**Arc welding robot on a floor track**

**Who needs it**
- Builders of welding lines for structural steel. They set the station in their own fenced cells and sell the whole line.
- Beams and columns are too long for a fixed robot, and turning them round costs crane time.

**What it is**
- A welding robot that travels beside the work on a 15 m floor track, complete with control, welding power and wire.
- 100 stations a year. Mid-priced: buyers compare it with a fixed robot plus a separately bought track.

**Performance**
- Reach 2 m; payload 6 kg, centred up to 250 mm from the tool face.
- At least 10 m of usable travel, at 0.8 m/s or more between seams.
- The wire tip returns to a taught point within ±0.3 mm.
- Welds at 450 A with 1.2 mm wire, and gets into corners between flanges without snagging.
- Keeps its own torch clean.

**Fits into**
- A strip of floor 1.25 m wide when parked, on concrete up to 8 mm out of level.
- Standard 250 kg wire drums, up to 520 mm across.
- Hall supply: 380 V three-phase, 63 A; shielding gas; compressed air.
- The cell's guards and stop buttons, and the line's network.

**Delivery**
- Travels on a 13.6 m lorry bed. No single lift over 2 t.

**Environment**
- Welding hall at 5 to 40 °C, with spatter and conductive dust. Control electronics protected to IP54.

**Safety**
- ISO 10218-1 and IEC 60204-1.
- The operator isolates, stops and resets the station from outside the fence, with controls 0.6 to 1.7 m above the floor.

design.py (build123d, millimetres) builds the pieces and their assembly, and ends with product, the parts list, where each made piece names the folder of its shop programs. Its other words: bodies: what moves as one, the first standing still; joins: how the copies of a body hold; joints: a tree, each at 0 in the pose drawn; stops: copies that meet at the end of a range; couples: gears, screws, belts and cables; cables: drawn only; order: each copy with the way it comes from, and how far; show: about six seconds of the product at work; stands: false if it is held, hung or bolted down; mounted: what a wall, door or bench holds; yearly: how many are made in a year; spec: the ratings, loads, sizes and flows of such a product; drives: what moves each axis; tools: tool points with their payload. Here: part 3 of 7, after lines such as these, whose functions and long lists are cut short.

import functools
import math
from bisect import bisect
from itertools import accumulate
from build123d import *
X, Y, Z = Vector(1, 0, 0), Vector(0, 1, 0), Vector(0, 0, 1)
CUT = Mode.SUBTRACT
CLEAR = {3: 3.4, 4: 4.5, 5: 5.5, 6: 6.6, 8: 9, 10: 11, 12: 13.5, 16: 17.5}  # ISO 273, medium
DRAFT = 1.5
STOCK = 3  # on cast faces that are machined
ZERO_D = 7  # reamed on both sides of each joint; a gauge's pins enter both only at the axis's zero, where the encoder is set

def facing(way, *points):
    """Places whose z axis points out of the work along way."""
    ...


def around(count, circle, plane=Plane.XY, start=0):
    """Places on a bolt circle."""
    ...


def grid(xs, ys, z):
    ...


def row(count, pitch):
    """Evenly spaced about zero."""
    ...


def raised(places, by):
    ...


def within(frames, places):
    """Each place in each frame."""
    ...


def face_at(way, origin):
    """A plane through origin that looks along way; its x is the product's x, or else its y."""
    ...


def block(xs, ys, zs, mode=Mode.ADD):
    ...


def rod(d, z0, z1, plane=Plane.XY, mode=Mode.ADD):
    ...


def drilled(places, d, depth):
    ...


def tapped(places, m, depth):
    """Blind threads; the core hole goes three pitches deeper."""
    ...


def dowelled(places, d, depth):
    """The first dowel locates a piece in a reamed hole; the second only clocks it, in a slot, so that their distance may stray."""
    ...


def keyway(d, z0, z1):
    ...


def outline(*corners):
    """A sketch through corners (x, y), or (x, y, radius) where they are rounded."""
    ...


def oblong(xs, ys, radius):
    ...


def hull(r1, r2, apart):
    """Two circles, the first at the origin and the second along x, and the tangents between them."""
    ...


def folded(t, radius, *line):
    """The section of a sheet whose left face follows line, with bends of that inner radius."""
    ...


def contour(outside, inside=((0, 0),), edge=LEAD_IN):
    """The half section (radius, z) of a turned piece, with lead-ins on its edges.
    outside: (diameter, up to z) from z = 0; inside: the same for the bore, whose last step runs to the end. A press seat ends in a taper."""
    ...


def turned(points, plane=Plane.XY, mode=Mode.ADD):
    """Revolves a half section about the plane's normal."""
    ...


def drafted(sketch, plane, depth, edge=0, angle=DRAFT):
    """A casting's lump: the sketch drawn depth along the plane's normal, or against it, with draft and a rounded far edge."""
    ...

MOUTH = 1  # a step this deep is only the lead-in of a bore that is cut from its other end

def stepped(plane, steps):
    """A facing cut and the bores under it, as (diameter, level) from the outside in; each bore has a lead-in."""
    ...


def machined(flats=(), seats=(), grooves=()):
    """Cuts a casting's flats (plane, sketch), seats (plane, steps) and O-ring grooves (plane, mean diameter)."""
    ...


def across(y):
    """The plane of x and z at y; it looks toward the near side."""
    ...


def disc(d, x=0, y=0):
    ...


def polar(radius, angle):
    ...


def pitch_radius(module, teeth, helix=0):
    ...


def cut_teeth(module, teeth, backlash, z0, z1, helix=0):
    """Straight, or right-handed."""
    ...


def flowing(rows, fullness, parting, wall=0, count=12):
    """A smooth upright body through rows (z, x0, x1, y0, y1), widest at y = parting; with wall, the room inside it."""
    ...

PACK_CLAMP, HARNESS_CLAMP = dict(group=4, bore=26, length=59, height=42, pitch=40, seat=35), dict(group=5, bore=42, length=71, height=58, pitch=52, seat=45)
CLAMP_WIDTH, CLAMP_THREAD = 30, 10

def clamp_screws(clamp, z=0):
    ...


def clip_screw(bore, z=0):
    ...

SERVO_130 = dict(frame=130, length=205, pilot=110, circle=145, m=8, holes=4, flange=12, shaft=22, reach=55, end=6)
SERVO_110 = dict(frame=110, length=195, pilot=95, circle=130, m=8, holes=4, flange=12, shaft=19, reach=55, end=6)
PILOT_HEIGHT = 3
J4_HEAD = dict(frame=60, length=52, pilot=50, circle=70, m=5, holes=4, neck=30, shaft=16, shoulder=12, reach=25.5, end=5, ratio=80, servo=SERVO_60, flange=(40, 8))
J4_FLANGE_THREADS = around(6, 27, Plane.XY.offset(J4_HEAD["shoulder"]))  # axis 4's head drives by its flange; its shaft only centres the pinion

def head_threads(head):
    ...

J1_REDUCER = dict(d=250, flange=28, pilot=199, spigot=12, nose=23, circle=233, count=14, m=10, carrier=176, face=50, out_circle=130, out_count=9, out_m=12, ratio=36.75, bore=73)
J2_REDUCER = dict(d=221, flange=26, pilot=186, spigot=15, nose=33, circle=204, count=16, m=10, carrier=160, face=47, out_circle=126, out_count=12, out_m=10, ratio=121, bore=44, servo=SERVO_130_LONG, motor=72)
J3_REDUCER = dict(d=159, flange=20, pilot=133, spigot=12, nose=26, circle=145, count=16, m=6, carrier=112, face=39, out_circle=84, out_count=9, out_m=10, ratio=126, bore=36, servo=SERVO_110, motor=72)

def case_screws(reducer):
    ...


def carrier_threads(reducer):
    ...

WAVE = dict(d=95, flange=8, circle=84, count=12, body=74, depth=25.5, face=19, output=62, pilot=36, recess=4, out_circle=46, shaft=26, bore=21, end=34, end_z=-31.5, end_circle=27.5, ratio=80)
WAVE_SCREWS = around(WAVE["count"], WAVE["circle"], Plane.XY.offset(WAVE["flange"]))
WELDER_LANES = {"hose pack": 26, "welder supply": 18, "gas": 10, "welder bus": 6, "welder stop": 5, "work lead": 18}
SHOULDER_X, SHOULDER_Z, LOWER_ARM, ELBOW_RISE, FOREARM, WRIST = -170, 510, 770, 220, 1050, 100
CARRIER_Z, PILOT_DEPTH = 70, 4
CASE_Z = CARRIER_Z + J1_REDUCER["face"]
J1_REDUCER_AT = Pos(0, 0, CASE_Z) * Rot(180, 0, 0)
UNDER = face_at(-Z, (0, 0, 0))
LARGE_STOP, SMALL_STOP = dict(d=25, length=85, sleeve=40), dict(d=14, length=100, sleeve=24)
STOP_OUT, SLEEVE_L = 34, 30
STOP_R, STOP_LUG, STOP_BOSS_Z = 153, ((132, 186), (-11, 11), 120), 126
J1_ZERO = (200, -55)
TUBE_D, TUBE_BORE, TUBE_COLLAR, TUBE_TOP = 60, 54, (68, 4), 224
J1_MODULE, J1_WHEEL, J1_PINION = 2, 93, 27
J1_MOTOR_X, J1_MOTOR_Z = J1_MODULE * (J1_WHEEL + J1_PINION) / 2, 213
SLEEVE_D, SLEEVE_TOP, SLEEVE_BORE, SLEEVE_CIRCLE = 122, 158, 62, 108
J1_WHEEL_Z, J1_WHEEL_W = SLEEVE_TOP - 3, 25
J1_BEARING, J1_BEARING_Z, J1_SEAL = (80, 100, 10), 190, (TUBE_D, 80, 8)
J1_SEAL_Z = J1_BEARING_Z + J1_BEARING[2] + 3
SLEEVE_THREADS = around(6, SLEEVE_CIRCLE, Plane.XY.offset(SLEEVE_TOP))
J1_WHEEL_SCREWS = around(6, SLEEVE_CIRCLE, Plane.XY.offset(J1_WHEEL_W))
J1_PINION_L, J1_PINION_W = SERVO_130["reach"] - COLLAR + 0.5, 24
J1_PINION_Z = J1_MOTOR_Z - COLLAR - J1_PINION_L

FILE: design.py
def make_j1_reducer_input():
    """The hollow input, in the base's coordinates."""
    with BuildPart() as sleeve:
        low, flange = CARRIER_Z + 12, CASE_Z + J1_REDUCER["nose"] + 1
        bore, collar = J1_REDUCER["bore"], CASE_Z - 20 - low
        turned(contour([(bore, collar), (bore + 6, collar + 10), (bore, flange - low), (SLEEVE_D - 0.04, SLEEVE_TOP - low)], [(SLEEVE_BORE, 0)]), Plane.XY.offset(low))
        drilled(SLEEVE_THREADS, 5, 12)
    return sleeve.part


J1_BACKLASH, J1_WHEEL_SEAT = 0.08, J1_BEARING_Z - J1_WHEEL_Z
J1_JOURNAL = J1_BEARING[0] + 0.03  # m6
J1_WHEEL_BLANK = contour([(J1_MODULE * (J1_WHEEL + 2), J1_WHEEL_W), (J1_BEARING[0] + 6, J1_WHEEL_SEAT), (J1_JOURNAL, J1_WHEEL_SEAT + J1_BEARING[2])], [(SLEEVE_D, 3), (SLEEVE_BORE, 0)])
J1_PINION_BLANK = contour([(J1_MODULE * (J1_PINION + 2), J1_PINION_W), (40, J1_PINION_L)], [(SERVO_130["shaft"], 0)])


def make_j1_wheel():
    with BuildPart() as wheel:
        turned(J1_WHEEL_BLANK)
        cut_teeth(J1_MODULE, J1_WHEEL, J1_BACKLASH, 0, J1_WHEEL_W)
        drilled(J1_WHEEL_SCREWS, CLEAR[5], J1_WHEEL_W)
    return wheel.part


def make_j1_pinion():
    with BuildPart() as pinion:
        turned(J1_PINION_BLANK)
        cut_teeth(J1_MODULE, J1_PINION, J1_BACKLASH, 0, J1_PINION_W)
        keyway(SERVO_130["shaft"], 0, J1_PINION_L)
    return pinion.part


# ---------------------------------------------------------------- turret, in the base's coordinates

DISC_D, DISC_Z, RING_D, RING_TOP, RING_WALL, WELL_Z = 440, (182, 196), 380, 312, 11, 201
BOSS_D, GEAR_ROOM, GEAR_ROOM_TOP, PINION_ROOM = 264, 196, 188, 66  # the gear room is bored, 3 clear of the centre gear
NECK = [(188, -200, 42, -120, 98), (300, -232, 28, -110, 98), (365, -256, 2, -68, 96), (420, -278, -26, -14, 94), (480, -296, -46, -6, 90)]
NECK_FULLNESS, NECK_WALL = 4, 10
# The lines to the elbow, each with its diameter and its place in their bundle of 42: to the rear, and toward the arm. The hose pack
# holds a cooled lead of 12, gas hose, water hose and the feeder's lead; it ends in staggered tails, none thicker than itself
HARNESS = {"hose pack": (WELDER_LANES["hose pack"], -8, 0), "motors": (16, 13, 0), "encoders": (10, 7.5, 14)}
# They leave the neck by a split entry, which grips them; with that off, the motors' plug passes beside the other two (56)
NECK_WINDOW, WINDOW_BOSS, WINDOW_Y, WINDOW_ENTRY, ENTRY_SPREAD = (SHOULDER_X, 296, 60), 92, 104, (17, 10), 1.25  # the entry's flange and spigot
WINDOW_AT = Location(Plane((NECK_WINDOW[0], WINDOW_Y, NECK_WINDOW[1]), X, Y))
WINDOW_SCREWS = around(4, 76, start=45)
# The lines to the motors of axes 1 and 2 are clipped to a post in the well. Bore, the clip's x and y, and the post's thread, flats, length, stud and hole
WELL_CLIP, WELL_CLIP_XY, CLIP_POST = 24, (40, -88), (6, 13, 100, 10, 12)
CLIP_POST_AT, WELL_CLIP_AT = Pos(*WELL_CLIP_XY, WELL_Z) * clip_screw(WELL_CLIP), Pos(*WELL_CLIP_XY, WELL_Z + CLIP_POST[2])
HOUSING_D, HOUSING_Y, MOTOR_BOSS_Y, CASE_Y = 280, (-10, 98), -14, 58
BOOM_PAD_X, BOOM_PAD_Y, BOOM_PAD_Z = (-115, 5), 198, (220, 300)
BOOM_SCREWS = [(sum(BOOM_PAD_X) / 2 + x, sum(BOOM_PAD_Z) / 2 + z) for x in (-40, 40) for z in (-18, 18)]
J1_MOTOR_AT = Pos(J1_MOTOR_X, 0, J1_MOTOR_Z) * Rot(180, 0, 0)
J1_SEAL_BOSS = (104, 218)  # diameter and top
J1_PORTS = grid([48], (-78, 78), WELL_Z)  # grease goes in at the first; the second lets the air out while it is first filled
J1_RING, J2_RING, J3_RING = 119, 119, 102.5  # mean diameters of the motors' O-rings
NEAR, FAR = Plane(origin=(0, 0, 0), x_dir=X, z_dir=-Y), Plane(origin=(0, 0, 0), x_dir=X, z_dir=Y)
J2_NEAR, J2_FAR = (plane.shift_origin((SHOULDER_X, 0, SHOULDER_Z)) for plane in (NEAR, FAR))
J1_STOP = facing(-Z, (-STOP_R, 0, STOP_BOSS_Z))
J2_STOP_R, J2_STOP_BOSS = 135, 56
J2_STOP_SPOTS = [(SHOULDER_X + x, SHOULDER_Z + z) for x, z in (polar(J2_STOP_R, 250), polar(J2_STOP_R, -65))]
J2_STOPS = facing(Y, *[(x, HOUSING_Y[1], z) for x, z in J2_STOP_SPOTS])
WELL_DRAINS = grid((-60, 60), [-155], WELL_Z) + grid([60], [155], WELL_Z)
COPPER_RING = (6.2, 10, 1)
PORT_R = {2: 76, 3: 61}  # grease goes in above the motor and out below it


def motor_threads(servo, plane):
    return around(servo["holes"], servo["circle"], plane, 45)


def grease_ports(axis, near):
    return within(near.location, grid([0], (PORT_R[axis], -PORT_R[axis]), -MOTOR_BOSS_Y))


def case_threads(reducer, plane):
    return within(plane.location, raised(case_screws(reducer), -reducer["flange"]))


def grease_floor(reducer):
    return CASE_Y - reducer["nose"] - 13


def reducer_housing_cuts(reducer, near, far, rim, recess, ring):
    servo = reducer["servo"]
    return dict(
        seats=[
            (far, [rim, (recess, CASE_Y), (reducer["pilot"], CASE_Y - reducer["spigot"] - 1)]),
            (far, [(servo["pilot"] + 6, grease_floor(reducer) - 2), (servo["pilot"], MOTOR_BOSS_Y - STOCK - 1)]),
            (near, [(1.17 * servo["circle"] + 12, -MOTOR_BOSS_Y), (servo["pilot"], -MOTOR_BOSS_Y - MOUTH)]),
        ],
        grooves=[(near.offset(-MOTOR_BOSS_Y), ring)],
    )


def reducer_housing(reducer, centre, d, top):
    """The drum of a joint and its motor's boss."""
    plane, boss = across(0), 1.17 * reducer["servo"]["circle"] + 6
    return [drafted(disc(d, *centre), plane, -top - STOCK), drafted(disc(d, *centre), plane, -HOUSING_Y[0], 8), drafted(disc(boss, *centre), plane, STOCK - MOTOR_BOSS_Y)]


def reducer_rooms(reducer, centre, top, recess):
    """What the sand leaves of a joint's recess, grease room and motor hole."""
    floor = grease_floor(reducer)
    return [
        drafted(disc(recess - 2 * STOCK, *centre), across(top + STOCK), top - CASE_Y),
        drafted(disc(reducer["pilot"] - 2 * STOCK, *centre), across(CASE_Y + STOCK), CASE_Y + STOCK - floor, 6),
        drafted(disc(reducer["servo"]["pilot"] - 2 * STOCK, *centre), across(0), -floor, angle=-DRAFT),
        drafted(disc(reducer["servo"]["pilot"] - 2 * STOCK, *centre), across(0), STOCK - MOTOR_BOSS_Y, angle=-DRAFT),
    ]


def both_ways(sketch, near, far, edge, parting=0):
    """A lump that is drawn out from the parting to y = near and to y = far."""
    return [drafted(sketch, across(parting), parting - y, edge) for y in (near, far)]


J2_RECESS = J2_REDUCER["d"] + 5
J2_CUTS = reducer_housing_cuts(J2_REDUCER, J2_NEAR, J2_FAR, (2 * J2_STOP_R + J2_STOP_BOSS + 6, HOUSING_Y[1]), J2_RECESS, J2_RING)
J1_MOTOR_FACE = Plane(origin=(J1_MOTOR_X, 0, J1_MOTOR_Z))
TURRET_CUTS = dict(
    flats=[(J1_MOTOR_FACE, oblong((-77, 82), (-72, 72), 11)), (FAR.offset(BOOM_PAD_Y), oblong((BOOM_PAD_X[0] - 12, BOOM_PAD_X[1] + 12), (-BOOM_PAD_Z[1] - 12, 12 - BOOM_PAD_Z[0]), 11))],
    seats=[
        *J2_CUTS["seats"],
        (UNDER, [(BOSS_D + 4, -CASE_Z), (J1_REDUCER["pilot"], -CASE_Z - J1_REDUCER["spigot"] - 1), (GEAR_ROOM, 4 - GEAR_ROOM_TOP)]),
        (UNDER, [(J1_BEARING[1] + 8, -GEAR_ROOM_TOP), (J1_BEARING[1], -J1_BEARING_Z - J1_BEARING[2]), (J1_BEARING[1] - 8, 1 - J1_SEAL_Z), (J1_SEAL[1], -J1_SEAL_Z - J1_SEAL[2])]),
        (J1_MOTOR_FACE, [(SERVO_130["pilot"] + 4, 0), (SERVO_130["pilot"], -PILOT_HEIGHT - 1)]),
    ],
    grooves=[*J2_CUTS["grooves"], (J1_MOTOR_FACE, J1_RING)],
)

@functools.cache
def turret_lumps():
    """The turned body with its well still full, then what stands on it."""
    r, ring, (low, high) = DISC_D / 2, RING_D / 2, DISC_Z
    seat = CASE_Z - STOCK
    with BuildPart() as body:
        turned([(0, seat - 10), (BOSS_D / 2, seat), (BOSS_D / 2, low - 8, 8), (r, low, 3), (r, high, 5), (ring, high + 8, 6), (ring, RING_TOP, 5), (0, RING_TOP + 50)])
        add(both_ways(oblong((100, 162), (138, low), 10), -45, 45, 8))  # round the pinion
        add(both_ways(oblong((-STOP_R - 19, -100), (STOP_BOSS_Z, low), 5), -30, 30, 5))  # for the stop pin
    pad = [*both_ways(oblong((J1_MOTOR_X - 74, J1_MOTOR_X + 72), (low + 6, J1_MOTOR_Z + STOCK + 2), 4), -69, 69, 0), Solid.make_cylinder(J1_SEAL_BOSS[0] / 2, J1_SEAL_BOSS[1] - low, Plane.XY.offset(low))]
    arm = [flowing(NECK, NECK_FULLNESS, 0), *reducer_housing(J2_REDUCER, (SHOULDER_X, SHOULDER_Z), HOUSING_D, HOUSING_Y[1])]
    arm += [drafted(disc(J2_STOP_BOSS, *spot), across(0), -HOUSING_Y[1] - STOCK) for spot in J2_STOP_SPOTS]
    arm += [drafted(disc(WINDOW_BOSS + 5, *NECK_WINDOW[:2]), across(0), -WINDOW_Y)]
    return body.part, pad, arm


@functools.cache
def turret_rooms():
    """The well round the motor of axis 1, then the gear room and the neck with their ways out."""
    with BuildPart() as well:
        rod(RING_D - 2 * RING_WALL, WELL_Z, RING_TOP + 60)
        block((J1_MOTOR_X, RING_D / 2 + 5), (-75, 75), (J1_MOTOR_Z - 4, RING_TOP + 60))
        block([NECK_WINDOW[0] + x for x in row(2, WINDOW_BOSS + 10)], (60, RING_D / 2), (NECK_WINDOW[1] - WINDOW_BOSS / 2 - 5, RING_TOP + 60))
    with BuildPart() as inside:
        add(flowing([(WELL_Z, *NECK[0][1:]), *NECK[1:]], NECK_FULLNESS, 0, NECK_WALL, 8))
        turned([(0, -120), (108, -120), (108, 28, 6), (HOUSING_D / 2 + 1, 28, 6), (HOUSING_D / 2 + 1, 120), (0, 120)], J2_FAR, CUT)
        for x, z in J2_STOP_SPOTS:
            rod(J2_STOP_BOSS + 2, 28, 120, FAR.shift_origin((x, 0, z)), CUT)
        extrude(Plane.YZ * oblong((-62, 62), (TUBE_TOP, 345), 25), 46)
        rod(NECK_WINDOW[2], 60, 110, FAR.shift_origin((NECK_WINDOW[0], 0, NECK_WINDOW[1])))
        rod(J1_SEAL_BOSS[0], WELL_Z, J1_SEAL_BOSS[1], mode=CUT)
        top = GEAR_ROOM_TOP
        turned([(0, CASE_Z - 20), (GEAR_ROOM / 2 - STOCK, CASE_Z - 20), (GEAR_ROOM / 2 - STOCK, top, 3), (J1_SEAL[1] / 2 - STOCK, top), (J1_SEAL[1] / 2 - STOCK, J1_SEAL_Z), (TUBE_D / 2 + 3, J1_SEAL_Z + 4), (TUBE_D / 2 + 3, TUBE_TOP + 8), (0, TUBE_TOP + 8)])
        rod(PINION_ROOM, J1_PINION_Z - 11, J1_MOTOR_Z + 10, Plane(origin=(J1_MOTOR_X, 0, 0)))
    return well.part, inside.part


def boom_pad():
    return drafted(oblong(BOOM_PAD_X, BOOM_PAD_Z, 12), across(BOOM_PAD_Y + STOCK), BOOM_PAD_Y + STOCK - 138, angle=-DRAFT)


def turret_casting():
    (body, pad, arm), (well, inside) = turret_lumps(), turret_rooms()
    with BuildPart() as casting:
        add(body)
        add(well, mode=CUT)
        add([*pad, *arm, boom_pad()])
        add([inside, *reducer_rooms(J2_REDUCER, (SHOULDER_X, SHOULDER_Z), HOUSING_Y[1], J2_RECESS)], mode=CUT)
    return casting.part


def make_turret():
    with BuildPart() as turret:
        add(turret_casting())
        machined(**TURRET_CUTS)
        tapped(case_threads(J1_REDUCER, Plane(J1_REDUCER_AT)), 10, 20)
        tapped(case_threads(J2_REDUCER, J2_FAR.offset(CASE_Y)), 10, 18)
        tapped(motor_threads(SERVO_130, J1_MOTOR_FACE) + motor_threads(SERVO_130, J2_NEAR.offset(-MOTOR_BOSS_Y)), 8, 15)
        tapped(facing(Y, *[(x, BOOM_PAD_Y, z) for x, z in BOOM_SCREWS]), 10, 22)
        tapped(within(WINDOW_AT, WINDOW_SCREWS), 5, 10)
        tapped([CLIP_POST_AT], 6, 12)
        drilled(grease_ports(2, J2_NEAR), 6, 30)
        drilled(WELL_DRAINS, CLEAR[6], WELL_Z - DISC_Z[0] + 8)
        drilled(J1_PORTS, 6, WELL_Z - GEAR_ROOM_TOP + 4)
        drilled(J1_STOP + J2_STOPS, LARGE_STOP["d"], LARGE_STOP["length"] - STOP_OUT)
        drilled([Pos(*J1_ZERO, WELL_Z + 4)], ZERO_D, WELL_Z + 6 - DISC_Z[0])
        drilled(facing(X, (SHOULDER_X + HOUSING_D / 2, HOUSING_Y[1] - 13, SHOULDER_Z)), ZERO_D, 12)
    return turret.part


def make_window_entry():
    flange, spigot = WINDOW_ENTRY
    with BuildPart() as entry:
        turned(contour([(NECK_WINDOW[2] - 2, spigot), (WINDOW_BOSS - 2, spigot + flange)], edge=2), Plane.XY.offset(-spigot))
        for d, u, v in HARNESS.values():
            drilled([Pos(ENTRY_SPREAD * u, -ENTRY_SPREAD * v, flange)], d + 0.2, spigot + flange)
        drilled(raised(WINDOW_SCREWS, flange), CLEAR[5], flange)
    return entry.part


# ---------------------------------------------------------------- lower arm: z from axis 2

ARM_PARTING, ARM_WALL, ARM_FULLNESS = 155, 8, 6
SHANK = [(0, -100, 100, 115, 200), (300, -93, 93, 115, 198), (540, -86, 86, 115, 194), (LOWER_ARM, -81, 81, 115, 190)]
SHANK_PAD = (73, 565, 103)  # half width, from z, out to y
# The two ends: diameter, the reducer's face, the far face, the window under the cover and its screws' circle; the stop lugs' radius, and the angles of their faces from the shank.
ARM_ENDS = {
    2: dict(z=0, d=214, seat=CASE_Y + J2_REDUCER["face"], far=205, window=156, circle=182, lug=(148, (58, 58)), reducer=J2_REDUCER),
    3: dict(z=LOWER_ARM, d=172, seat=CASE_Y + J3_REDUCER["face"], far=195, window=112, circle=138, lug=(127, (50, 60)), reducer=J3_REDUCER),
}
WEB_T, ARM_COVER_T = 19, 3
FACE_BOSSES, FACE_BOSS_D, FACE_BOSS_Y = (310, 475), 42, 102  # spare threads, for what the user adds
FACE_THREADS = facing(-Y, *[(0, FACE_BOSS_Y, z) for z in FACE_BOSSES])
# The harness runs up the far side in two clamps, and crosses axes 2 and 3 in free bows, which only bend
CLAMP_PAD, CLAMP_PAD_Y = (80, 36), ARM_ENDS[2]["far"]
ARM_CLAMPS = [face_at(Y, (0, CLAMP_PAD_Y, z)).location for z in FACE_BOSSES]
HARNESS_Y = CLAMP_PAD_Y + HARNESS_CLAMP["height"] / 2
EDGE_BOSSES = ((-120, 270), (-116, 640), (114, 375), (101, 500))  # x and z


def end_planes(end):
    return [plane.shift_origin((0, 0, end["z"])) for plane in (NEAR, FAR)]


def arm_cover_screws(end):
    return around(6, end["circle"], Plane.XY.offset(ARM_COVER_T))


def end_screws(end):
    """Through the web into the reducer's carrier."""
    return within(end_planes(end)[1].offset(CASE_Y).location, raised(carrier_threads(end["reducer"]), WEB_T))


LOWER_ARM_CUTS = dict(
    seats=[
        seat
        for end in ARM_ENDS.values()
        for near, far in [end_planes(end)]
        for seat in (
            (near, [(end["d"] + 4, PILOT_DEPTH - end["seat"]), (end["reducer"]["carrier"], -end["seat"])]),
            (far, [(end["d"] + 4, end["far"]), (end["window"], end["far"] - 14)]),
            (far, [(end["window"] - 6, end["seat"] + WEB_T)]),
        )
    ]
)


@functools.cache
def lower_arm_lumps():
    half, start, out = SHANK_PAD
    lumps = [flowing(SHANK, ARM_FULLNESS, ARM_PARTING), drafted(oblong((-half, half), (start, LOWER_ARM), 14), across(ARM_PARTING), ARM_PARTING - out, 8)]
    for end in ARM_ENDS.values():
        lumps += both_ways(disc(end["d"], 0, end["z"]), end["seat"] - PILOT_DEPTH - STOCK, end["far"] + STOCK, 6, ARM_PARTING)
    lumps += [drafted(disc(FACE_BOSS_D, 0, z), across(ARM_PARTING), ARM_PARTING - FACE_BOSS_Y, 3) for z in FACE_BOSSES]
    lumps += [drafted(Pos(0, z) * oblong(*[row(2, side) for side in CLAMP_PAD], 8), across(ARM_PARTING), ARM_PARTING - CLAMP_PAD_Y) for z in FACE_BOSSES]
    for end, toward in zip(ARM_ENDS.values(), (90, -90)):
        (r, angles), root = end["lug"], end["d"] / 2 - 12
        for side, angle in zip((-1, 1), angles):
            face, back = toward + side * angle, toward + side * (angle - 20)
            lug = Pos(0, end["z"]) * outline(polar(root, face), (*polar(r, face), 4), (*polar(r, back), 8), polar(root, back))
            lumps += both_ways(lug, end["seat"] - 1, ARM_PARTING + 12, 0, ARM_PARTING)
    for x, z in EDGE_BOSSES:
        lumps += both_ways(oblong(sorted((x, 0.6 * x)), (z - 17, z + 17), 8), ARM_PARTING - 17, ARM_PARTING + 17, 6, ARM_PARTING)
    return lumps


@functools.cache
def lower_arm_room():
    hub, head = ARM_ENDS.values()
    with BuildPart() as room:
        add(flowing(SHANK, ARM_FULLNESS, ARM_PARTING, ARM_WALL + 4))
        for end in (hub, head):
            add(both_ways(disc(end["d"] - 30, 0, end["z"]), end["seat"] + WEB_T + 2, end["far"] - 13, 8, ARM_PARTING))
            rod(end["window"] - 2 * STOCK, ARM_PARTING, end["far"] + STOCK, end_planes(end)[1])
    return room.part


def lower_arm_casting():
    with BuildPart() as casting:
        add(lower_arm_lumps())
        add(lower_arm_room(), mode=CUT)
    return casting.part


def make_lower_arm():
    with BuildPart() as arm:
        add(lower_arm_casting())
        machined(**LOWER_ARM_CUTS)
        for end in ARM_ENDS.values():
            drilled(end_screws(end), CLEAR[10], WEB_T)
            tapped(within(end_planes(end)[1].offset(end["far"] - ARM_COVER_T).location, arm_cover_screws(end)), 5, 9)
            drilled(facing(X, (end["d"] / 2, end["seat"] + 11, end["z"])), ZERO_D, 10)
        tapped(FACE_THREADS, 12, 14)
        tapped(within(ARM_CLAMPS, clamp_screws(HARNESS_CLAMP)), 6, 12)
        drilled(FACE_THREADS, CLEAR[6], ARM_ENDS[2]["far"] - FACE_BOSS_Y)  # they hold it on the mill
        tapped([facing(X * math.copysign(1, x), (x, ARM_PARTING, z))[0] for x, z in EDGE_BOSSES], 8, 12)
    return arm.part


def make_arm_cover(end):
    with BuildPart() as cover:
        rod(end["circle"] + 16, 0, ARM_COVER_T)
        drilled(arm_cover_screws(end), CLEAR[5], ARM_COVER_T)
    return cover.part


# ---------------------------------------------------------------- elbow and axis 4: x and z from axis 3

ELBOW_D, ELBOW_Y = 190, 90
BARREL_D, BARREL_X, BARREL_ROOM = 150, (-243, -85), 126
BARREL_L = BARREL_X[1] - BARREL_X[0]
WEB_FRONT, WEB_TOP, JUNCTION_Y = -234, 285, 80
# Axis 3's stop pin has a thick shank, deep in a boss that joins drum and web. At the drive's peak it bears 9 kN; in a crash its neck bends, and the casting holds
J3_STOP_R, J3_STOP_ANGLE, J3_STOP_SHANK, J3_STOP_BOSS = 115, 130, 25, 28  # the last is the boss's radius
J3_STOP, J3_STOP_DEPTH = polar(J3_STOP_R, J3_STOP_ANGLE), SMALL_STOP["length"] - STOP_OUT
J3_STOP_AT = facing(Y, (J3_STOP[0], ELBOW_Y, J3_STOP[1]))
J3_RECESS = J3_REDUCER["d"] + 5
J4_MODULE, J4_WHEEL, J4_PINION = 1.5, 84, 60
J4_APART = J4_MODULE * (J4_WHEEL + J4_PINION) / 2
J4_TILT = 8 * 360 / J4_WHEEL  # the motor lies eight teeth round from plumb
J4_PLANE = Plane(origin=(BARREL_X[0], 0, ELBOW_RISE), x_dir=-Z, z_dir=-X)  # z runs forward from the barrel's front face
J4_REAR = face_at(X, (BARREL_X[1], 0, ELBOW_RISE))
GEAR_CASE_AT = J4_PLANE.location * Rot(0, 0, J4_TILT) * Pos(0, 0, -BARREL_L) * Rot(180, 0, 0)  # z runs back, x to the pinion
CROSS_ROLLER, REAR_BEARING, J4_SEAL, REAR_BEARING_IN = (70, 100, 13), (70, 90, 10), (80, 100, 10), 7
WRIST_BORE, SPINDLE_CIRCLE, REAR_SEAT_L = 50, 60, 28
NIP = 0.1  # each ring of the crossed roller stands this far proud of its seat, so that hub and clamp ring squeeze it
CLAMP_T, CLAMP_CIRCLE, CLAMP_PILOT = 14, 126, 3  # the clamp ring is centred on the crossed roller, and the gear case on the rear bearing
BARREL_FACE = -CLAMP_PILOT - NIP
CASE_T, CASE_FLOOR, CASE_R, CASE_WALL, CASE_LID = 32, 6, (78, 60), 11, 10
CASE_FLOOR_SCREWS = around(6, 112, Plane.XY.offset(CASE_FLOOR), 30)
CASE_LID_SCREWS = [
    *[Pos(*polar(CASE_R[0] - CASE_WALL / 2, a)) for a in (85, 148, 212, 275)],
    *[Pos(J4_APART, 0) * Pos(*polar(CASE_R[1] - CASE_WALL / 2, a)) for a in (-80, 0, 80)],
]
CASE_DOWEL, CASE_DOWELS = (4, 12), [Pos(CASE_WALL / 2 - CASE_R[0], 0), Pos(J4_APART, 0) * Pos(*polar(CASE_R[1] - CASE_WALL / 2, 40))]  # they centre the lid's seal
JUNCTION, JUNCTION_AT = (112, 164, 80), FAR.offset(JUNCTION_Y).shift_origin((-162, JUNCTION_Y, 218)).location  # length, height, depth
JUNCTION_SCREWS = grid(row(2, JUNCTION[0] + 14), row(2, 100), 6)
JUNCTION_PLUG, WEB_FLOOR = 22, 2
# The harness comes to the elbow along the z of ELBOW_RUN, which stands upright near the middle of axis 3's range, and is clamped on the box's lid
ELBOW_RUN, ELBOW_CLAMP_R, PLUG_R = Rot(0, -40, 0), 235, {"encoders": 285, "motors": 318}
ELBOW_CLAMP_AT, CLAMP_SPACER = ELBOW_RUN * face_at(Y, (0, CLAMP_PAD_Y, ELBOW_CLAMP_R)).location, CLAMP_PAD_Y - JUNCTION_Y - JUNCTION[2]
LID_THREADS = within(JUNCTION_AT.inverse() * ELBOW_CLAMP_AT, clamp_screws(HARNESS_CLAMP, -CLAMP_SPACER))
LID_SOCKETS = {name: (JUNCTION_AT.inverse() * ELBOW_RUN * Pos(HARNESS[name][1], JUNCTION_Y + JUNCTION[2], r)).position for name, r in PLUG_R.items()}
JUNCTION_SOCKETS = {  # diameter, and place in the box's coordinates
    name: (d, facing(way, spot)[0])
    for name, d, way, spot in (
        ("motors", 30, Z, LID_SOCKETS["motors"]),
        ("encoders", 22, Z, LID_SOCKETS["encoders"]),
        ("wrist", 22, X, (JUNCTION[0] / 2, -2, 35)),
        ("axis 3 power", 20, Y, (-36, JUNCTION[1] / 2, 14)),
        ("axis 3 encoder", 14, Y, (-14, JUNCTION[1] / 2, 14)),
        ("axis 4 power", 14, Y, (-42, JUNCTION[1] / 2, 35)),
        ("axis 4 encoder", 14, Y, (-42, JUNCTION[1] / 2, 52)),
    )
}
WEB_TIES = facing(Y, (-176, WEB_FLOOR, 128), (-114, WEB_FLOOR, 80))  # for cable ties, and to hold it on the mill
WEB_EARTH = FAR.offset(WEB_FLOOR).shift_origin((-165, WEB_FLOOR, 114)).location
J3_CUTS = reducer_housing_cuts(J3_REDUCER, NEAR, FAR, (2 * (J3_STOP_R + J3_STOP_BOSS) + 24, ELBOW_Y), J3_RECESS, J3_RING)
ELBOW_CUTS = dict(
    flats=[(FAR.offset(JUNCTION_Y), oblong((WEB_FRONT - 12, BARREL_X[1] + 10), (-WEB_TOP - 12, -125), 11)), (across(12), oblong((BARREL_X[1] - 1, -40), (90, 138), 11))],  # the second clears the gear case
    seats=[
        *J3_CUTS["seats"],
        (J4_PLANE, [(BARREL_D + 6, BARREL_FACE), (CROSS_ROLLER[1], -CROSS_ROLLER[2]), (CROSS_ROLLER[1] - 8, -CROSS_ROLLER[2] - 14)]),
        (J4_REAR, [(BARREL_D + 8, 0), (REAR_BEARING[1], -REAR_SEAT_L)]),
    ],
    grooves=J3_CUTS["grooves"],
)


def stop_boss_outline():
    """Round the pin, with a level top into the web and a flank down to the drum."""
    r, web = J3_STOP_BOSS, BARREL_X[1] - 14
    brow = Vector(J3_STOP) + Vector(r * math.tan(math.radians(180 - J3_STOP_ANGLE) / 2), r)
    root = brow - Vector(polar(70, J3_STOP_ANGLE))
    return outline((web, 15, 5), (web, brow.Y, 5), (brow.X, brow.Y, r), (root.X, root.Y), (root.X, 15))


@functools.cache
def elbow_lumps():
    rear, r = BARREL_X[1] - 3, BARREL_D / 2
    web = [(-40, -78), (0, 0), (rear, 60), (rear, ELBOW_RISE), (WEB_FRONT, ELBOW_RISE), (WEB_FRONT, 150, 30)]
    back = [*web[:3], (rear, WEB_TOP, 14), (WEB_FRONT, WEB_TOP, 14), web[-1]]
    with BuildPart() as barrel:
        turned([(0, 8 - CLAMP_PILOT), (r, 2 - CLAMP_PILOT), (r, -BARREL_L - 2), (0, -BARREL_L - 8)], J4_PLANE)
    return [
        barrel.part,
        *reducer_housing(J3_REDUCER, (0, 0), ELBOW_D, ELBOW_Y),
        drafted(outline(*web), across(0), -HOUSING_Y[0] - 1),
        drafted(outline(*back), across(0), -JUNCTION_Y - STOCK),
        drafted(stop_boss_outline(), across(0), -ELBOW_Y - STOCK),
    ]


def barrel_room():
    bore = REAR_BEARING[1] / 2 - STOCK
    with BuildPart() as room:
        turned([(0, 10), (bore, 10), (bore, -24), (BARREL_ROOM / 2, -30, 6), (BARREL_ROOM / 2, 30 - BARREL_L, 6), (bore, 22 - BARREL_L), (bore, -BARREL_L - 10), (0, -BARREL_L - 10)], J4_PLANE)
    return room.part


def elbow_pockets():
    pocket = outline((-100, 22, 12), (-100, 142, 12), (-212, 142, 12))
    bays = [drafted(disc(30, 0, side * (PORT_R[3] - 10.5)), across(CASE_Y + STOCK), CASE_Y + STOCK + 1 - grease_floor(J3_REDUCER)) for side in (1, -1)]  # at the grease ports
    return [*reducer_rooms(J3_REDUCER, (0, 0), ELBOW_Y, J3_RECESS), *bays, drafted(pocket, across(JUNCTION_Y + STOCK), JUNCTION_Y + STOCK - WEB_FLOOR, 4)]


def elbow_casting():
    with BuildPart() as casting:
        add(elbow_lumps())
        add([barrel_room(), *elbow_pockets()], mode=CUT)
    return casting.part


CLAMP_SCREWS = around(6, CLAMP_CIRCLE, Plane.XY.offset(CLAMP_PILOT + CLAMP_T - 5.5))


def make_elbow():
    with BuildPart() as elbow:
        add(elbow_casting())
        machined(**ELBOW_CUTS)
        tapped(case_threads(J3_REDUCER, FAR.offset(CASE_Y)), 6, 13)
        tapped(motor_threads(SERVO_110, NEAR.offset(-MOTOR_BOSS_Y)), 8, 15)
        drilled(grease_ports(3, NEAR), 6, 36)
        drilled(WEB_TIES, CLEAR[6], WEB_FLOOR - HOUSING_Y[0])
        drilled([WEB_EARTH], 6, WEB_FLOOR - HOUSING_Y[0])
        drilled(J3_STOP_AT, J3_STOP_SHANK, J3_STOP_DEPTH)
        tapped(within(JUNCTION_AT, raised(JUNCTION_SCREWS, -6)), 6, 13)
        tapped(around(6, CLAMP_CIRCLE, J4_PLANE.offset(BARREL_FACE)) + within(GEAR_CASE_AT, raised(CASE_FLOOR_SCREWS, -CASE_FLOOR)), 5, 15)
        drilled(facing(X, (ELBOW_D / 2, ELBOW_Y - 15, 0)) + facing(-Y, (BARREL_X[0] + 21, -BARREL_D / 2, ELBOW_RISE)), ZERO_D, 10)
    return elbow.part


NECK_ROOT = (SMALL_STOP["d"] / 2, J3_STOP_DEPTH)  # a cone eases it
ELBOW_STOP_PIN = [
    corner
    for r, z in contour([(J3_STOP_SHANK - 0.03, J3_STOP_DEPTH), (SMALL_STOP["d"], SMALL_STOP["length"])])
    for corner in ([(r + 2, z), (r, z + STOP_OUT - SLEEVE_L)] if (r, z) == NECK_ROOT else [(r, z)])
]


def make_elbow_stop_pin():
    with BuildPart() as pin:
        turned(ELBOW_STOP_PIN)
    return pin.part


CLAMP_RING = contour([(BARREL_D, CLAMP_PILOT + CLAMP_T)], [(CROSS_ROLLER[1] + 0.03, CLAMP_PILOT), (CROSS_ROLLER[1] - 8, CLAMP_PILOT + CLAMP_T - J4_SEAL[2] - 0.5), (J4_SEAL[1], 0)])


def make_clamp_ring():
    with BuildPart() as ring:
        turned(CLAMP_RING)
        drilled(raised(CLAMP_SCREWS, 5.5), 10, 5.5)
        drilled(CLAMP_SCREWS, CLEAR[5], CLAMP_PILOT + CLAMP_T)
    return ring.part


SPIGOT = 6  # of the spindle, in the hub and in the wheel
SPINDLE_L = BARREL_L + REAR_BEARING[2] - REAR_BEARING_IN + 2 * SPIGOT
SPINDLE_THREADS = around(8, SPINDLE_CIRCLE, Plane.XY.offset(SPINDLE_L)) + around(8, SPINDLE_CIRCLE, UNDER)
J4_SPINDLE = contour([(REAR_BEARING[0], SPIGOT + REAR_BEARING[2]), (77, SPINDLE_L - SPIGOT - CROSS_ROLLER[2]), (CROSS_ROLLER[0], SPINDLE_L)], [(WRIST_BORE, 0)])


def make_j4_spindle():
    with BuildPart() as spindle:
        turned(J4_SPINDLE)
        tapped(SPINDLE_THREADS, 5, 14)
    return spindle.part


HUB_NECK, HUB_L, HUB_BORE, FLANGE_PILOT = 16, 29, CROSS_ROLLER[0] + 0.04, 100
FLANGE_SIDE, FLANGE_CORNER, FLANGE_BOLT, FLANGE_DOWEL, FLANGE_PIN = 160, 18, 62, (68, 44), (6, 16)  # the screws' heads lie 16 from the tube, clear of its weld
HUB_SCREWS = around(8, SPINDLE_CIRCLE, Plane.XY.offset(HUB_L - PILOT_DEPTH))
HUB_BLANK_D = math.ceil(math.sqrt(2) * (FLANGE_SIDE - 2 * FLANGE_CORNER)) + 2 * FLANGE_CORNER + 2
J4_HUB = contour([(J4_SEAL[0], HUB_NECK), (HUB_BLANK_D, HUB_L)], [(HUB_BORE, SPIGOT + NIP), (WRIST_BORE, HUB_L - PILOT_DEPTH), (FLANGE_PILOT, 0)])


def flange_outline():
    return oblong(row(2, FLANGE_SIDE), row(2, FLANGE_SIDE), FLANGE_CORNER)


def flange_bolts(z):
    return grid(row(2, 2 * FLANGE_BOLT), row(2, 2 * FLANGE_BOLT), z)


def make_j4_hub():
    with BuildPart() as hub:
        turned(J4_HUB)
        extrude(flange_outline(), HUB_L, mode=Mode.INTERSECT)
        drilled(HUB_SCREWS, CLEAR[5], HUB_L - PILOT_DEPTH - SPIGOT)
        drilled(flange_bolts(HUB_L), 8, HUB_L - HUB_NECK)
        drilled([Pos(*FLANGE_DOWEL, HUB_L)], FLANGE_PIN[0], HUB_L - HUB_NECK)
        drilled(facing(Y, (0, FLANGE_SIDE / 2, (HUB_NECK + HUB_L) / 2)), ZERO_D, 10)
    return hub.part


J4_TEETH_Z = (J4_HEAD["shoulder"], 26)  # behind the barrel
J4_WHEEL_Z = REAR_BEARING[2] - REAR_BEARING_IN
J4_WHEEL_L = CASE_T + CASE_LID + 1 - J4_WHEEL_Z
J4_WHEEL_TEETH = [z - J4_WHEEL_Z for z in J4_TEETH_Z]
J4_WHEEL_SCREWS = around(8, SPINDLE_CIRCLE, Plane.XY.offset(J4_WHEEL_L))
J4_PINION_W = J4_TEETH_Z[1] - J4_TEETH_Z[0]
J4_BACKLASH = 0.06  # off each gear's teeth
# The pinion is bolted to the gearhead's flange, where six M5 hold 90 N m by friction. It is split: its loose half turns on the hub, under
# a washer, and six springs in pockets between the halves press each on one flank of the wheel. They give 27 N m, which is more
# than the drive's rated 26 here, and follow the gears' run-out. A pin through both halves holds them wound while the wheel goes in
HALF_W, HALF_BORE, HALF_FLOAT, HALF_WASHER = J4_PINION_W / 2, J4_HEAD["flange"][0], 0.1, (5.3, 52, 2)
HALF_TURN = math.degrees(2 * J4_BACKLASH / pitch_radius(J4_MODULE, J4_PINION))
HALF_SPRING, SPRING_R, SPRING_WIND = dict(d=10, bore=5, free=25, fitted=18, rate=22), 29.5, 2  # ISO 10243, red
SPRING_POCKET = (15, 5.1, 3)  # width, depth, corner
SPRING_PLACES, WINDING_PIN = around(6, 2 * SPRING_R), Pos(*polar(SPRING_R + 4, 30), HALF_W)
J4_HUB_L = J4_PINION_W + HALF_FLOAT
J4_PINION_SCREWS = raised(J4_FLANGE_THREADS, J4_HUB_L - 5.5 - J4_HEAD["shoulder"])
J4_WHEEL_BLANK = contour([(77, J4_WHEEL_TEETH[0]), (J4_MODULE * (J4_WHEEL + 2), J4_WHEEL_TEETH[1]), (J4_SEAL[0], J4_WHEEL_L)], [(REAR_BEARING[0] + 0.04, SPIGOT), (WRIST_BORE, 0)])
J4_PINION_BLANK = contour([(J4_MODULE * (J4_PINION + 2), HALF_W), (HALF_BORE - 0.04, J4_HUB_L)], [(J4_HEAD["shaft"], 0)])
HALF_BLANK = contour([(J4_MODULE * (J4_PINION + 2), HALF_W)], [(HALF_BORE, 0)])


def make_j4_wheel():
    with BuildPart() as wheel:
        turned(J4_WHEEL_BLANK)
        cut_teeth(J4_MODULE, J4_WHEEL, J4_BACKLASH, *J4_WHEEL_TEETH)
        drilled(J4_WHEEL_SCREWS, CLEAR[5], J4_WHEEL_L)
    return wheel.part


def spring_pocket(side):
    """Its end on that side is the spring's seat; at the other, the spring has room to wind."""
    width, _, corner = SPRING_POCKET
    return oblong(row(2, width), sorted((side * HALF_SPRING["fitted"] / 2, -side * (HALF_SPRING["fitted"] / 2 + SPRING_WIND))), corner)


def make_j4_pinion():
    with BuildPart() as pinion:
        turned(J4_PINION_BLANK)
        cut_teeth(J4_MODULE, J4_PINION, J4_BACKLASH, 0, HALF_W)
        drilled(raised(J4_PINION_SCREWS, 5.5), 9, 5.5)
        drilled(J4_PINION_SCREWS, CLEAR[5], J4_HUB_L)
        drilled([WINDING_PIN], 5, HALF_W)
        for place in raised(SPRING_PLACES, HALF_W):
            extrude(place * spring_pocket(1), -SPRING_POCKET[1], mode=CUT)
    return pinion.part


HALF_POCKETS = within(Rot(0, 0, HALF_TURN), SPRING_PLACES)


def make_pinion_half():
    with BuildPart() as half:
        turned(HALF_BLANK)
        cut_teeth(J4_MODULE, J4_PINION, J4_BACKLASH, 0, HALF_W)
        drilled([WINDING_PIN], 5, HALF_W)
        for place in HALF_POCKETS:
            extrude(place * spring_pocket(-1), SPRING_POCKET[1], mode=CUT)
    return half.part


def make_half_spring():
    with BuildPart() as spring:
        rod(HALF_SPRING["d"], *row(2, HALF_SPRING["fitted"]), Plane.XZ)
        rod(HALF_SPRING["bore"], *row(2, HALF_SPRING["fitted"]), Plane.XZ, CUT)
    return spring.part


def case_outline(inset=0):
    return hull(CASE_R[0] - inset, CASE_R[1] - inset, J4_APART)


J4_HEAD_SCREWS = within(Pos(J4_APART, 0, CASE_FLOOR), head_threads(J4_HEAD))


def make_gear_case():
    with BuildPart() as case:
        extrude(case_outline(), CASE_T)
        extrude(Pos(0, 0, CASE_FLOOR) * case_outline(CASE_WALL), CASE_T, mode=CUT)
        rod(REAR_BEARING[1], 0, CASE_FLOOR, mode=CUT)
        drilled(grid([J4_APART], [0], CASE_FLOOR), J4_HEAD["pilot"], CASE_FLOOR)
        drilled(CASE_FLOOR_SCREWS + J4_HEAD_SCREWS, CLEAR[5], CASE_FLOOR)
        tapped(raised(CASE_LID_SCREWS, CASE_T), 5, 13)
        drilled(raised(CASE_DOWELS, CASE_T), CASE_DOWEL[0], CASE_DOWEL[1] / 2)
    return case.part


SHELF_BRACKET = dict(t=5, y=(-105, 58), low=100, top=135, reach=100)
LID_X = BARREL_X[1] + CASE_T + CASE_LID
BRACKET_SCREWS = facing(X, *[(LID_X + SHELF_BRACKET["t"], y, SHELF_BRACKET["low"] + 10) for y in (-90, -60, -30)])
# The feeder stands on the shelf with its wire on axis 4, so that the torch cable runs straight into the forearm. Length, width, height
FEEDER, FEEDER_X, FEEDER_FOOT, EURO_SOCKET = (110, 84, 125), 40, 6, (30, 22)
FEEDER_AT, FEEDER_WIRE = Pos(FEEDER_X, 0, SHELF_BRACKET["top"]), ELBOW_RISE - SHELF_BRACKET["top"]
FEEDER_SCREWS, FEEDER_PACK = grid((10, 45), row(2, FEEDER[1] + 16), FEEDER_FOOT), Vector(30, 0, FEEDER[2] + 4)
GEAR_LID_AT = GEAR_CASE_AT * Pos(0, 0, CASE_T)


def make_gear_lid():
    with BuildPart() as lid:
        extrude(case_outline(), CASE_LID)
        stepped(Plane.XY, [(J4_SEAL[1] + 4, CASE_LID), (J4_SEAL[1], 0)])
        drilled(raised(CASE_LID_SCREWS, CASE_LID), CLEAR[5], CASE_LID)
        dowelled(raised(CASE_DOWELS, CASE_LID), CASE_DOWEL[0], CASE_LID)
        drilled(within(GEAR_LID_AT.inverse(), raised(BRACKET_SCREWS, -SHELF_BRACKET["t"])), 5, CASE_LID)
    return lid.part


def make_harness_bracket():
    t, (near, far), low, top, reach = SHELF_BRACKET.values()
    with BuildPart() as bracket:
        extrude(across(far) * folded(t, t, (LID_X, low), (LID_X, top), (reach, top)), far - near)
        for end, radius in ((0, 35), (-1, 8)):
            fillet(bracket.edges().filter_by(Axis.Z).group_by(Axis.Y)[end].sort_by(Axis.X)[-1], radius)
        drilled(BRACKET_SCREWS, CLEAR[5], t)
        drilled(within(FEEDER_AT, raised(FEEDER_SCREWS, -FEEDER_FOOT)), 6, t)
    return bracket.part


def make_wire_feeder():
    """Its front lies on x = 0, with the Euro torch socket; the hose pack comes in on top, and the wire at the back."""
    length, width, height = FEEDER
    wire = face_at(X, (0, 0, FEEDER_WIRE))
    with BuildPart() as feeder:
        extrude(oblong((0, length), row(2, width), 10), height)
        fillet(feeder.faces().sort_by(Axis.Z)[-1].edges(), 8)
        extrude(oblong((2, 54), row(2, width + 30), 5), FEEDER_FOOT)
        rod(EURO_SOCKET[0], -EURO_SOCKET[1], 0, wire)
        rod(14, 0, length + 10, wire)
        rod(36, -5, 0, Plane(origin=FEEDER_PACK))
        drilled(FEEDER_SCREWS, CLEAR[6], FEEDER_FOOT)
    return feeder.part


def make_junction_box():
    """With a keyed plug in each socket."""
    length, height, depth = JUNCTION
    with BuildPart() as box:
        extrude(oblong(row(2, length), row(2, height), 6), depth)
        fillet(box.faces().sort_by(Axis.Z)[-1].edges(), 5)
        extrude(oblong(row(2, length + 28), row(2, 118), 5), 6)
        for d, place in JUNCTION_SOCKETS.values():
            rod(d, -1, JUNCTION_PLUG, Plane(place))
        drilled(JUNCTION_SCREWS, CLEAR[6], 6)
        drilled(LID_THREADS, 6, CLAMP_THREAD + 2)
    return box.part


SPACER_BAR = (70, CLAMP_WIDTH)


def make_clamp_spacer():
    with BuildPart() as spacer:
        block(*[row(2, side) for side in SPACER_BAR], (-CLAMP_SPACER, 0))
        drilled(clamp_screws(HARNESS_CLAMP), CLEAR[6], CLAMP_SPACER)
    return spacer.part


FLANGE_T, FLANGE_SPIGOT, FLANGE_REGISTER, FLANGE_BORE, FOREARM_TUBE, FORK_X = 12, 3, 3, 88, (130, 5), 380
FLANGE_TOP = FLANGE_SPIGOT + FLANGE_T
FOREARM_L = FOREARM + BARREL_X[0] - FORK_X - HUB_L
FLANGE_SCREWS = flange_bolts(FLANGE_TOP)
FLANGE_SEAT = [(FOREARM_TUBE[0] + 4, FLANGE_TOP), (FOREARM_TUBE[0] + 0.3, FLANGE_TOP - FLANGE_REGISTER)]
SPIGOT_D = FLANGE_PILOT - 0.1
FOREARM_TUBE_L = FOREARM_L - 2 * (FLANGE_T - FLANGE_REGISTER)

def make_forearm_flange():
    with BuildPart() as flange:
        extrude(Pos(0, 0, FLANGE_SPIGOT) * flange_outline(), FLANGE_T)
        rod(SPIGOT_D, 0, FLANGE_SPIGOT)
        stepped(Plane.XY, FLANGE_SEAT)
        rod(FLANGE_BORE, 0, FLANGE_TOP, mode=CUT)
        drilled(FLANGE_SCREWS, CLEAR[8], FLANGE_T)
        drilled([Pos(*FLANGE_DOWEL, FLANGE_TOP)], FLANGE_PIN[0], FLANGE_T)
    return flange.part


def make_forearm_tube():
    d, wall = FOREARM_TUBE
    with BuildPart() as tube:
        rod(d, 0, FOREARM_TUBE_L)
        rod(d - 2 * wall, 0, FOREARM_TUBE_L, mode=CUT)
    return tube.part


# ---------------------------------------------------------------- fork and wrist: x and z from axis 5

FORK_NEAR, FORK_PARTING, FORK_FLOOR, FORK_RIM, FORK_WALL, FORK_NOSE = 68, 74, 75, 152, 11, 56
FORK_TOP, FORK_BROW, FORK_THROAT, FORK_HEEL, FORK_BACK = 154, 178, (222, 18), -98, 368
HUMP_NEAR, HUMP_LOW, HUMP_WALL, HUMP_PLUG_X = -73, 86, 6, 295
FORK_BORE, FORK_DUCT = 64, (262, 30, 16)
WAVE_Y, MOTOR_Y, MOTOR_Z, MOTOR_PLATE_T, FORK_COVER_T = 83, {5: 102, 6: 114}, 117, 4, 3
WAVE_AT = NEAR.offset(-WAVE_Y).location
BELT_PITCH, PULLEY_TEETH, BELT_TEETH, BELT_Y = 5, (30, 20), {5: 124, 6: 156}, {5: 121.5, 6: 138.5}
BELT_KIND, BELT_W, PULLEY_W, PULLEY_HUB = {5: "HTD 5M", 6: "5GT"}, {5: 9, 6: 15}, {5: 12, 6: 20}, 8  # axis 6's belt bears 600 N, and pulls 450 at most
PULLEY_R = [teeth * BELT_PITCH / (2 * math.pi) for teeth in PULLEY_TEETH]
LAND = 0.57  # from a belt's pitch line to the pulley's rim


def belt_centres(axis):
    free = (BELT_TEETH[axis] * BELT_PITCH - math.pi * sum(PULLEY_R)) / 2
    return free - (PULLEY_R[0] - PULLEY_R[1]) ** 2 / (2 * free)


WRIST_MOTOR_X = {axis: math.sqrt(belt_centres(axis) ** 2 - MOTOR_Z**2) for axis in (5, 6)}
WRIST_MOTOR_AT = {axis: FAR.offset(MOTOR_Y[axis]).shift_origin((x, MOTOR_Y[axis], MOTOR_Z)).location for axis, x in WRIST_MOTOR_X.items()}
MOTOR_PLATE_SCREWS, M5_WASHER = grid((-16, 16), [37], MOTOR_PLATE_T), (5.3, 10, 1)
LEDGE_X, LEDGE_Z = {axis: (x - 28, x + 28) for axis, x in WRIST_MOTOR_X.items()}, (MOTOR_Z - 46, MOTOR_Z - 28)
FORK_FLANGE, FORK_FLANGE_T = Plane(origin=(FORK_X, 0, 0), x_dir=-Z, z_dir=X), 24


@functools.cache
def fork_outline(inset=0):
    """The side plate: round at axis 5, with tangents to its brow and its throat."""

    def tangent(x, z, side):
        return polar(FORK_NOSE, math.degrees(math.atan2(z, x) + side * math.acos(FORK_NOSE / math.hypot(x, z))))

    upper, lower = tangent(FORK_BROW, FORK_TOP, 1), tangent(*FORK_THROAT, -1)
    corners = [(FORK_BROW, FORK_TOP), (FORK_BACK, FORK_TOP), (FORK_BACK, FORK_HEEL), FORK_THROAT]
    with BuildSketch(mode=Mode.PRIVATE) as sketch:
        with BuildLine():
            Polyline(lower, *corners[::-1], upper)
            ThreePointArc(upper, (-FORK_NOSE, 0), lower)
        make_face()
        for corner, radius in zip(corners, (50, 24, 18, 60)):
            fillet(sketch.vertices().sort_by_distance((*corner, 0))[0], radius)
        if inset:
            offset(amount=-inset)
    return sketch.sketch


def on_fork_rim(y, elevenths):
    rim = fork_outline(6.5).wire()
    return facing(Y, *[(round(p.X, 1), y, round(p.Y, 1)) for p in (rim.position_at(k / 11) for k in elevenths)])


def fork_cover_screws(y):
    return on_fork_rim(y, range(11))


# The bevel pinion's shaft has a bearing on each side of its pulley. The outer one floats in a cap, which is centred in the cover; two dowels
# set the cover on the fork. It bears 380 N of the belt's 450, and lasts over 100,000 h. The cap's spigot, flange and length
SHAFT_BEARING = HUB_BEARING = (10, 26, 8)  # 6000
SHAFT_BEARING_Y, SHAFT_CAP, COVER_DOWEL = FORK_RIM - 2, (34, 54, 14), (4, 10)
SHAFT_CAP_SCREWS = around(4, 44, across(FORK_RIM), 45)


def fork_dowels(y):
    return on_fork_rim(y, (2.5, 7.5))


def fork_cuts():
    return dict(
        flats=[(FAR.offset(MOTOR_Y[axis]), oblong((x0 - 4, x1 + 4), (-LEDGE_Z[1] - 4, 4 - LEDGE_Z[0]), 7)) for axis, (x0, x1) in LEDGE_X.items()] + [(FAR.offset(FORK_RIM), mirror(fork_outline(-12), Plane.XZ, mode=Mode.PRIVATE))],
        seats=[
            (NEAR, [(WAVE["d"] + 5, -FORK_NEAR), (WAVE["d"] + 1, -WAVE_Y), (WAVE["body"], -WAVE_Y - 16)]),
            (FORK_FLANGE, [(FLANGE_SIDE + 115, 0), (FLANGE_PILOT, -PILOT_DEPTH), (FORK_BORE, -FORK_FLANGE_T - 2)]),
        ],
    )


@functools.cache
def fork_lumps():
    parting, r, xs = across(FORK_PARTING), FLANGE_SIDE / 2, (FORK_X - FORK_FLANGE_T, FORK_X + 2 * STOCK)
    wide = r + (FORK_PARTING + r) * math.tan(math.radians(DRAFT))
    hump = oblong((FORK_BROW - 3, FORK_BACK - 1), (HUMP_LOW - 2, FORK_TOP - 1), 22)
    with BuildPart() as flange:
        extrude(Plane.YZ.offset(xs[0] - 5) * outline((-r, -r, FLANGE_CORNER), (FORK_PARTING, -wide), (FORK_PARTING, wide), (-r, r, FLANGE_CORNER)), 50, dir=X)
        add(drafted(oblong(xs, (-r - 14, r + 14), 4), parting, FORK_PARTING + r + 2), mode=Mode.INTERSECT)
    return [
        drafted(fork_outline(), parting, FORK_PARTING - FORK_RIM - STOCK),
        drafted(fork_outline(), parting, FORK_PARTING - FORK_NEAR, 4),
        drafted(hump, parting, FORK_PARTING - HUMP_NEAR, 14),
        flange.part,
        drafted(oblong(xs, (-wide + 0.5, wide - 0.5), 4), parting, -24, 3),
    ]


@functools.cache
def fork_room():
    top = FORK_RIM + STOCK
    with BuildPart() as room:
        add(drafted(fork_outline(FORK_WALL), across(top), top - FORK_FLOOR, 4, 0.5))
        add(drafted(oblong((FORK_BROW + 9, FORK_BACK - FORK_WALL - 2), (HUMP_LOW + 7, FORK_TOP - FORK_WALL - 1.2), 8), across(FORK_FLOOR + 8), FORK_FLOOR + 8 - HUMP_NEAR - HUMP_WALL, 6, 0.5))
        add([drafted(oblong(xs, LEDGE_Z, 6), across(FORK_FLOOR), FORK_FLOOR - MOTOR_Y[axis] - STOCK) for axis, xs in LEDGE_X.items()], mode=CUT)
        rod(2 * FORK_NOSE, FORK_FLOOR, WAVE_Y + 14, FAR, CUT)
        rod(WAVE["body"] - 2 * STOCK, FORK_NEAR, WAVE_Y + 14, FAR)
    return room.part


def fork_casting():
    with BuildPart() as casting:
        add(fork_lumps())
        add(fork_room(), mode=CUT)
    return casting.part


HUMP_PLUG = facing(-Y, (HUMP_PLUG_X, HUMP_NEAR, MOTOR_Z))
FORK_THREADS = facing(-Y, (85, FORK_NEAR, 0), (85, FORK_NEAR, 50), (325, FORK_NEAR, -30), (325, FORK_NEAR, 50))  # they hold it on the mill, and are then plugged


def make_fork():
    with BuildPart() as fork:
        add(fork_casting())
        machined(**fork_cuts())
        tapped(within(WAVE_AT, raised(WAVE_SCREWS, -WAVE["flange"])), 3, 9)
        tapped(fork_cover_screws(FORK_RIM), 4, 10)
        drilled(fork_dowels(FORK_RIM), COVER_DOWEL[0], COVER_DOWEL[1] - FORK_COVER_T)
        tapped(within(list(WRIST_MOTOR_AT.values()), raised(MOTOR_PLATE_SCREWS, -MOTOR_PLATE_T)), 5, 11)
        tapped(within(FORK_FLANGE.location, flange_bolts(0)), 8, 14)
        drilled([FORK_FLANGE.location * Pos(FLANGE_DOWEL)], FLANGE_PIN[0], FLANGE_PIN[1] / 2)
        drilled(facing(-X, (-FORK_NOSE, WAVE_Y + 8, 0)), ZERO_D, 8)
        drilled(facing(-Z, (*FORK_DUCT[:2], HUMP_LOW - 2)), FORK_DUCT[2], 12)
        drilled(HUMP_PLUG, 10, HUMP_WALL)
        drilled(FORK_THREADS, 8, FORK_FLOOR - FORK_NEAR)
    return fork.part


# A plastic collar in the flange's bore keeps the torch cable off its edge; z = 0 is its mouth.
COLLAR_RIM, COLLAR_L, COLLAR_BORE = (86, 16), 40, 56
COLLAR_SEAT = (FORK_BORE + 0.1, COLLAR_RIM[1], COLLAR_RIM[1] + FORK_FLANGE_T - PILOT_DEPTH)  # diameter, from z, to z
COLLAR_BARB, BARB_LEAD = FORK_BORE + 1, (0.8, 3)  # a barb springs out behind the flange; the height and length of its lead-in
FORK_COLLAR = contour([COLLAR_RIM, (COLLAR_BARB, COLLAR_L)], [(COLLAR_BORE + 12, 6), (COLLAR_BORE, 0)], 1)
FORK_COLLAR[5:7] = [(COLLAR_BARB / 2, COLLAR_L - BARB_LEAD[1]), (COLLAR_BARB / 2 - BARB_LEAD[0], COLLAR_L)]  # the lead-in
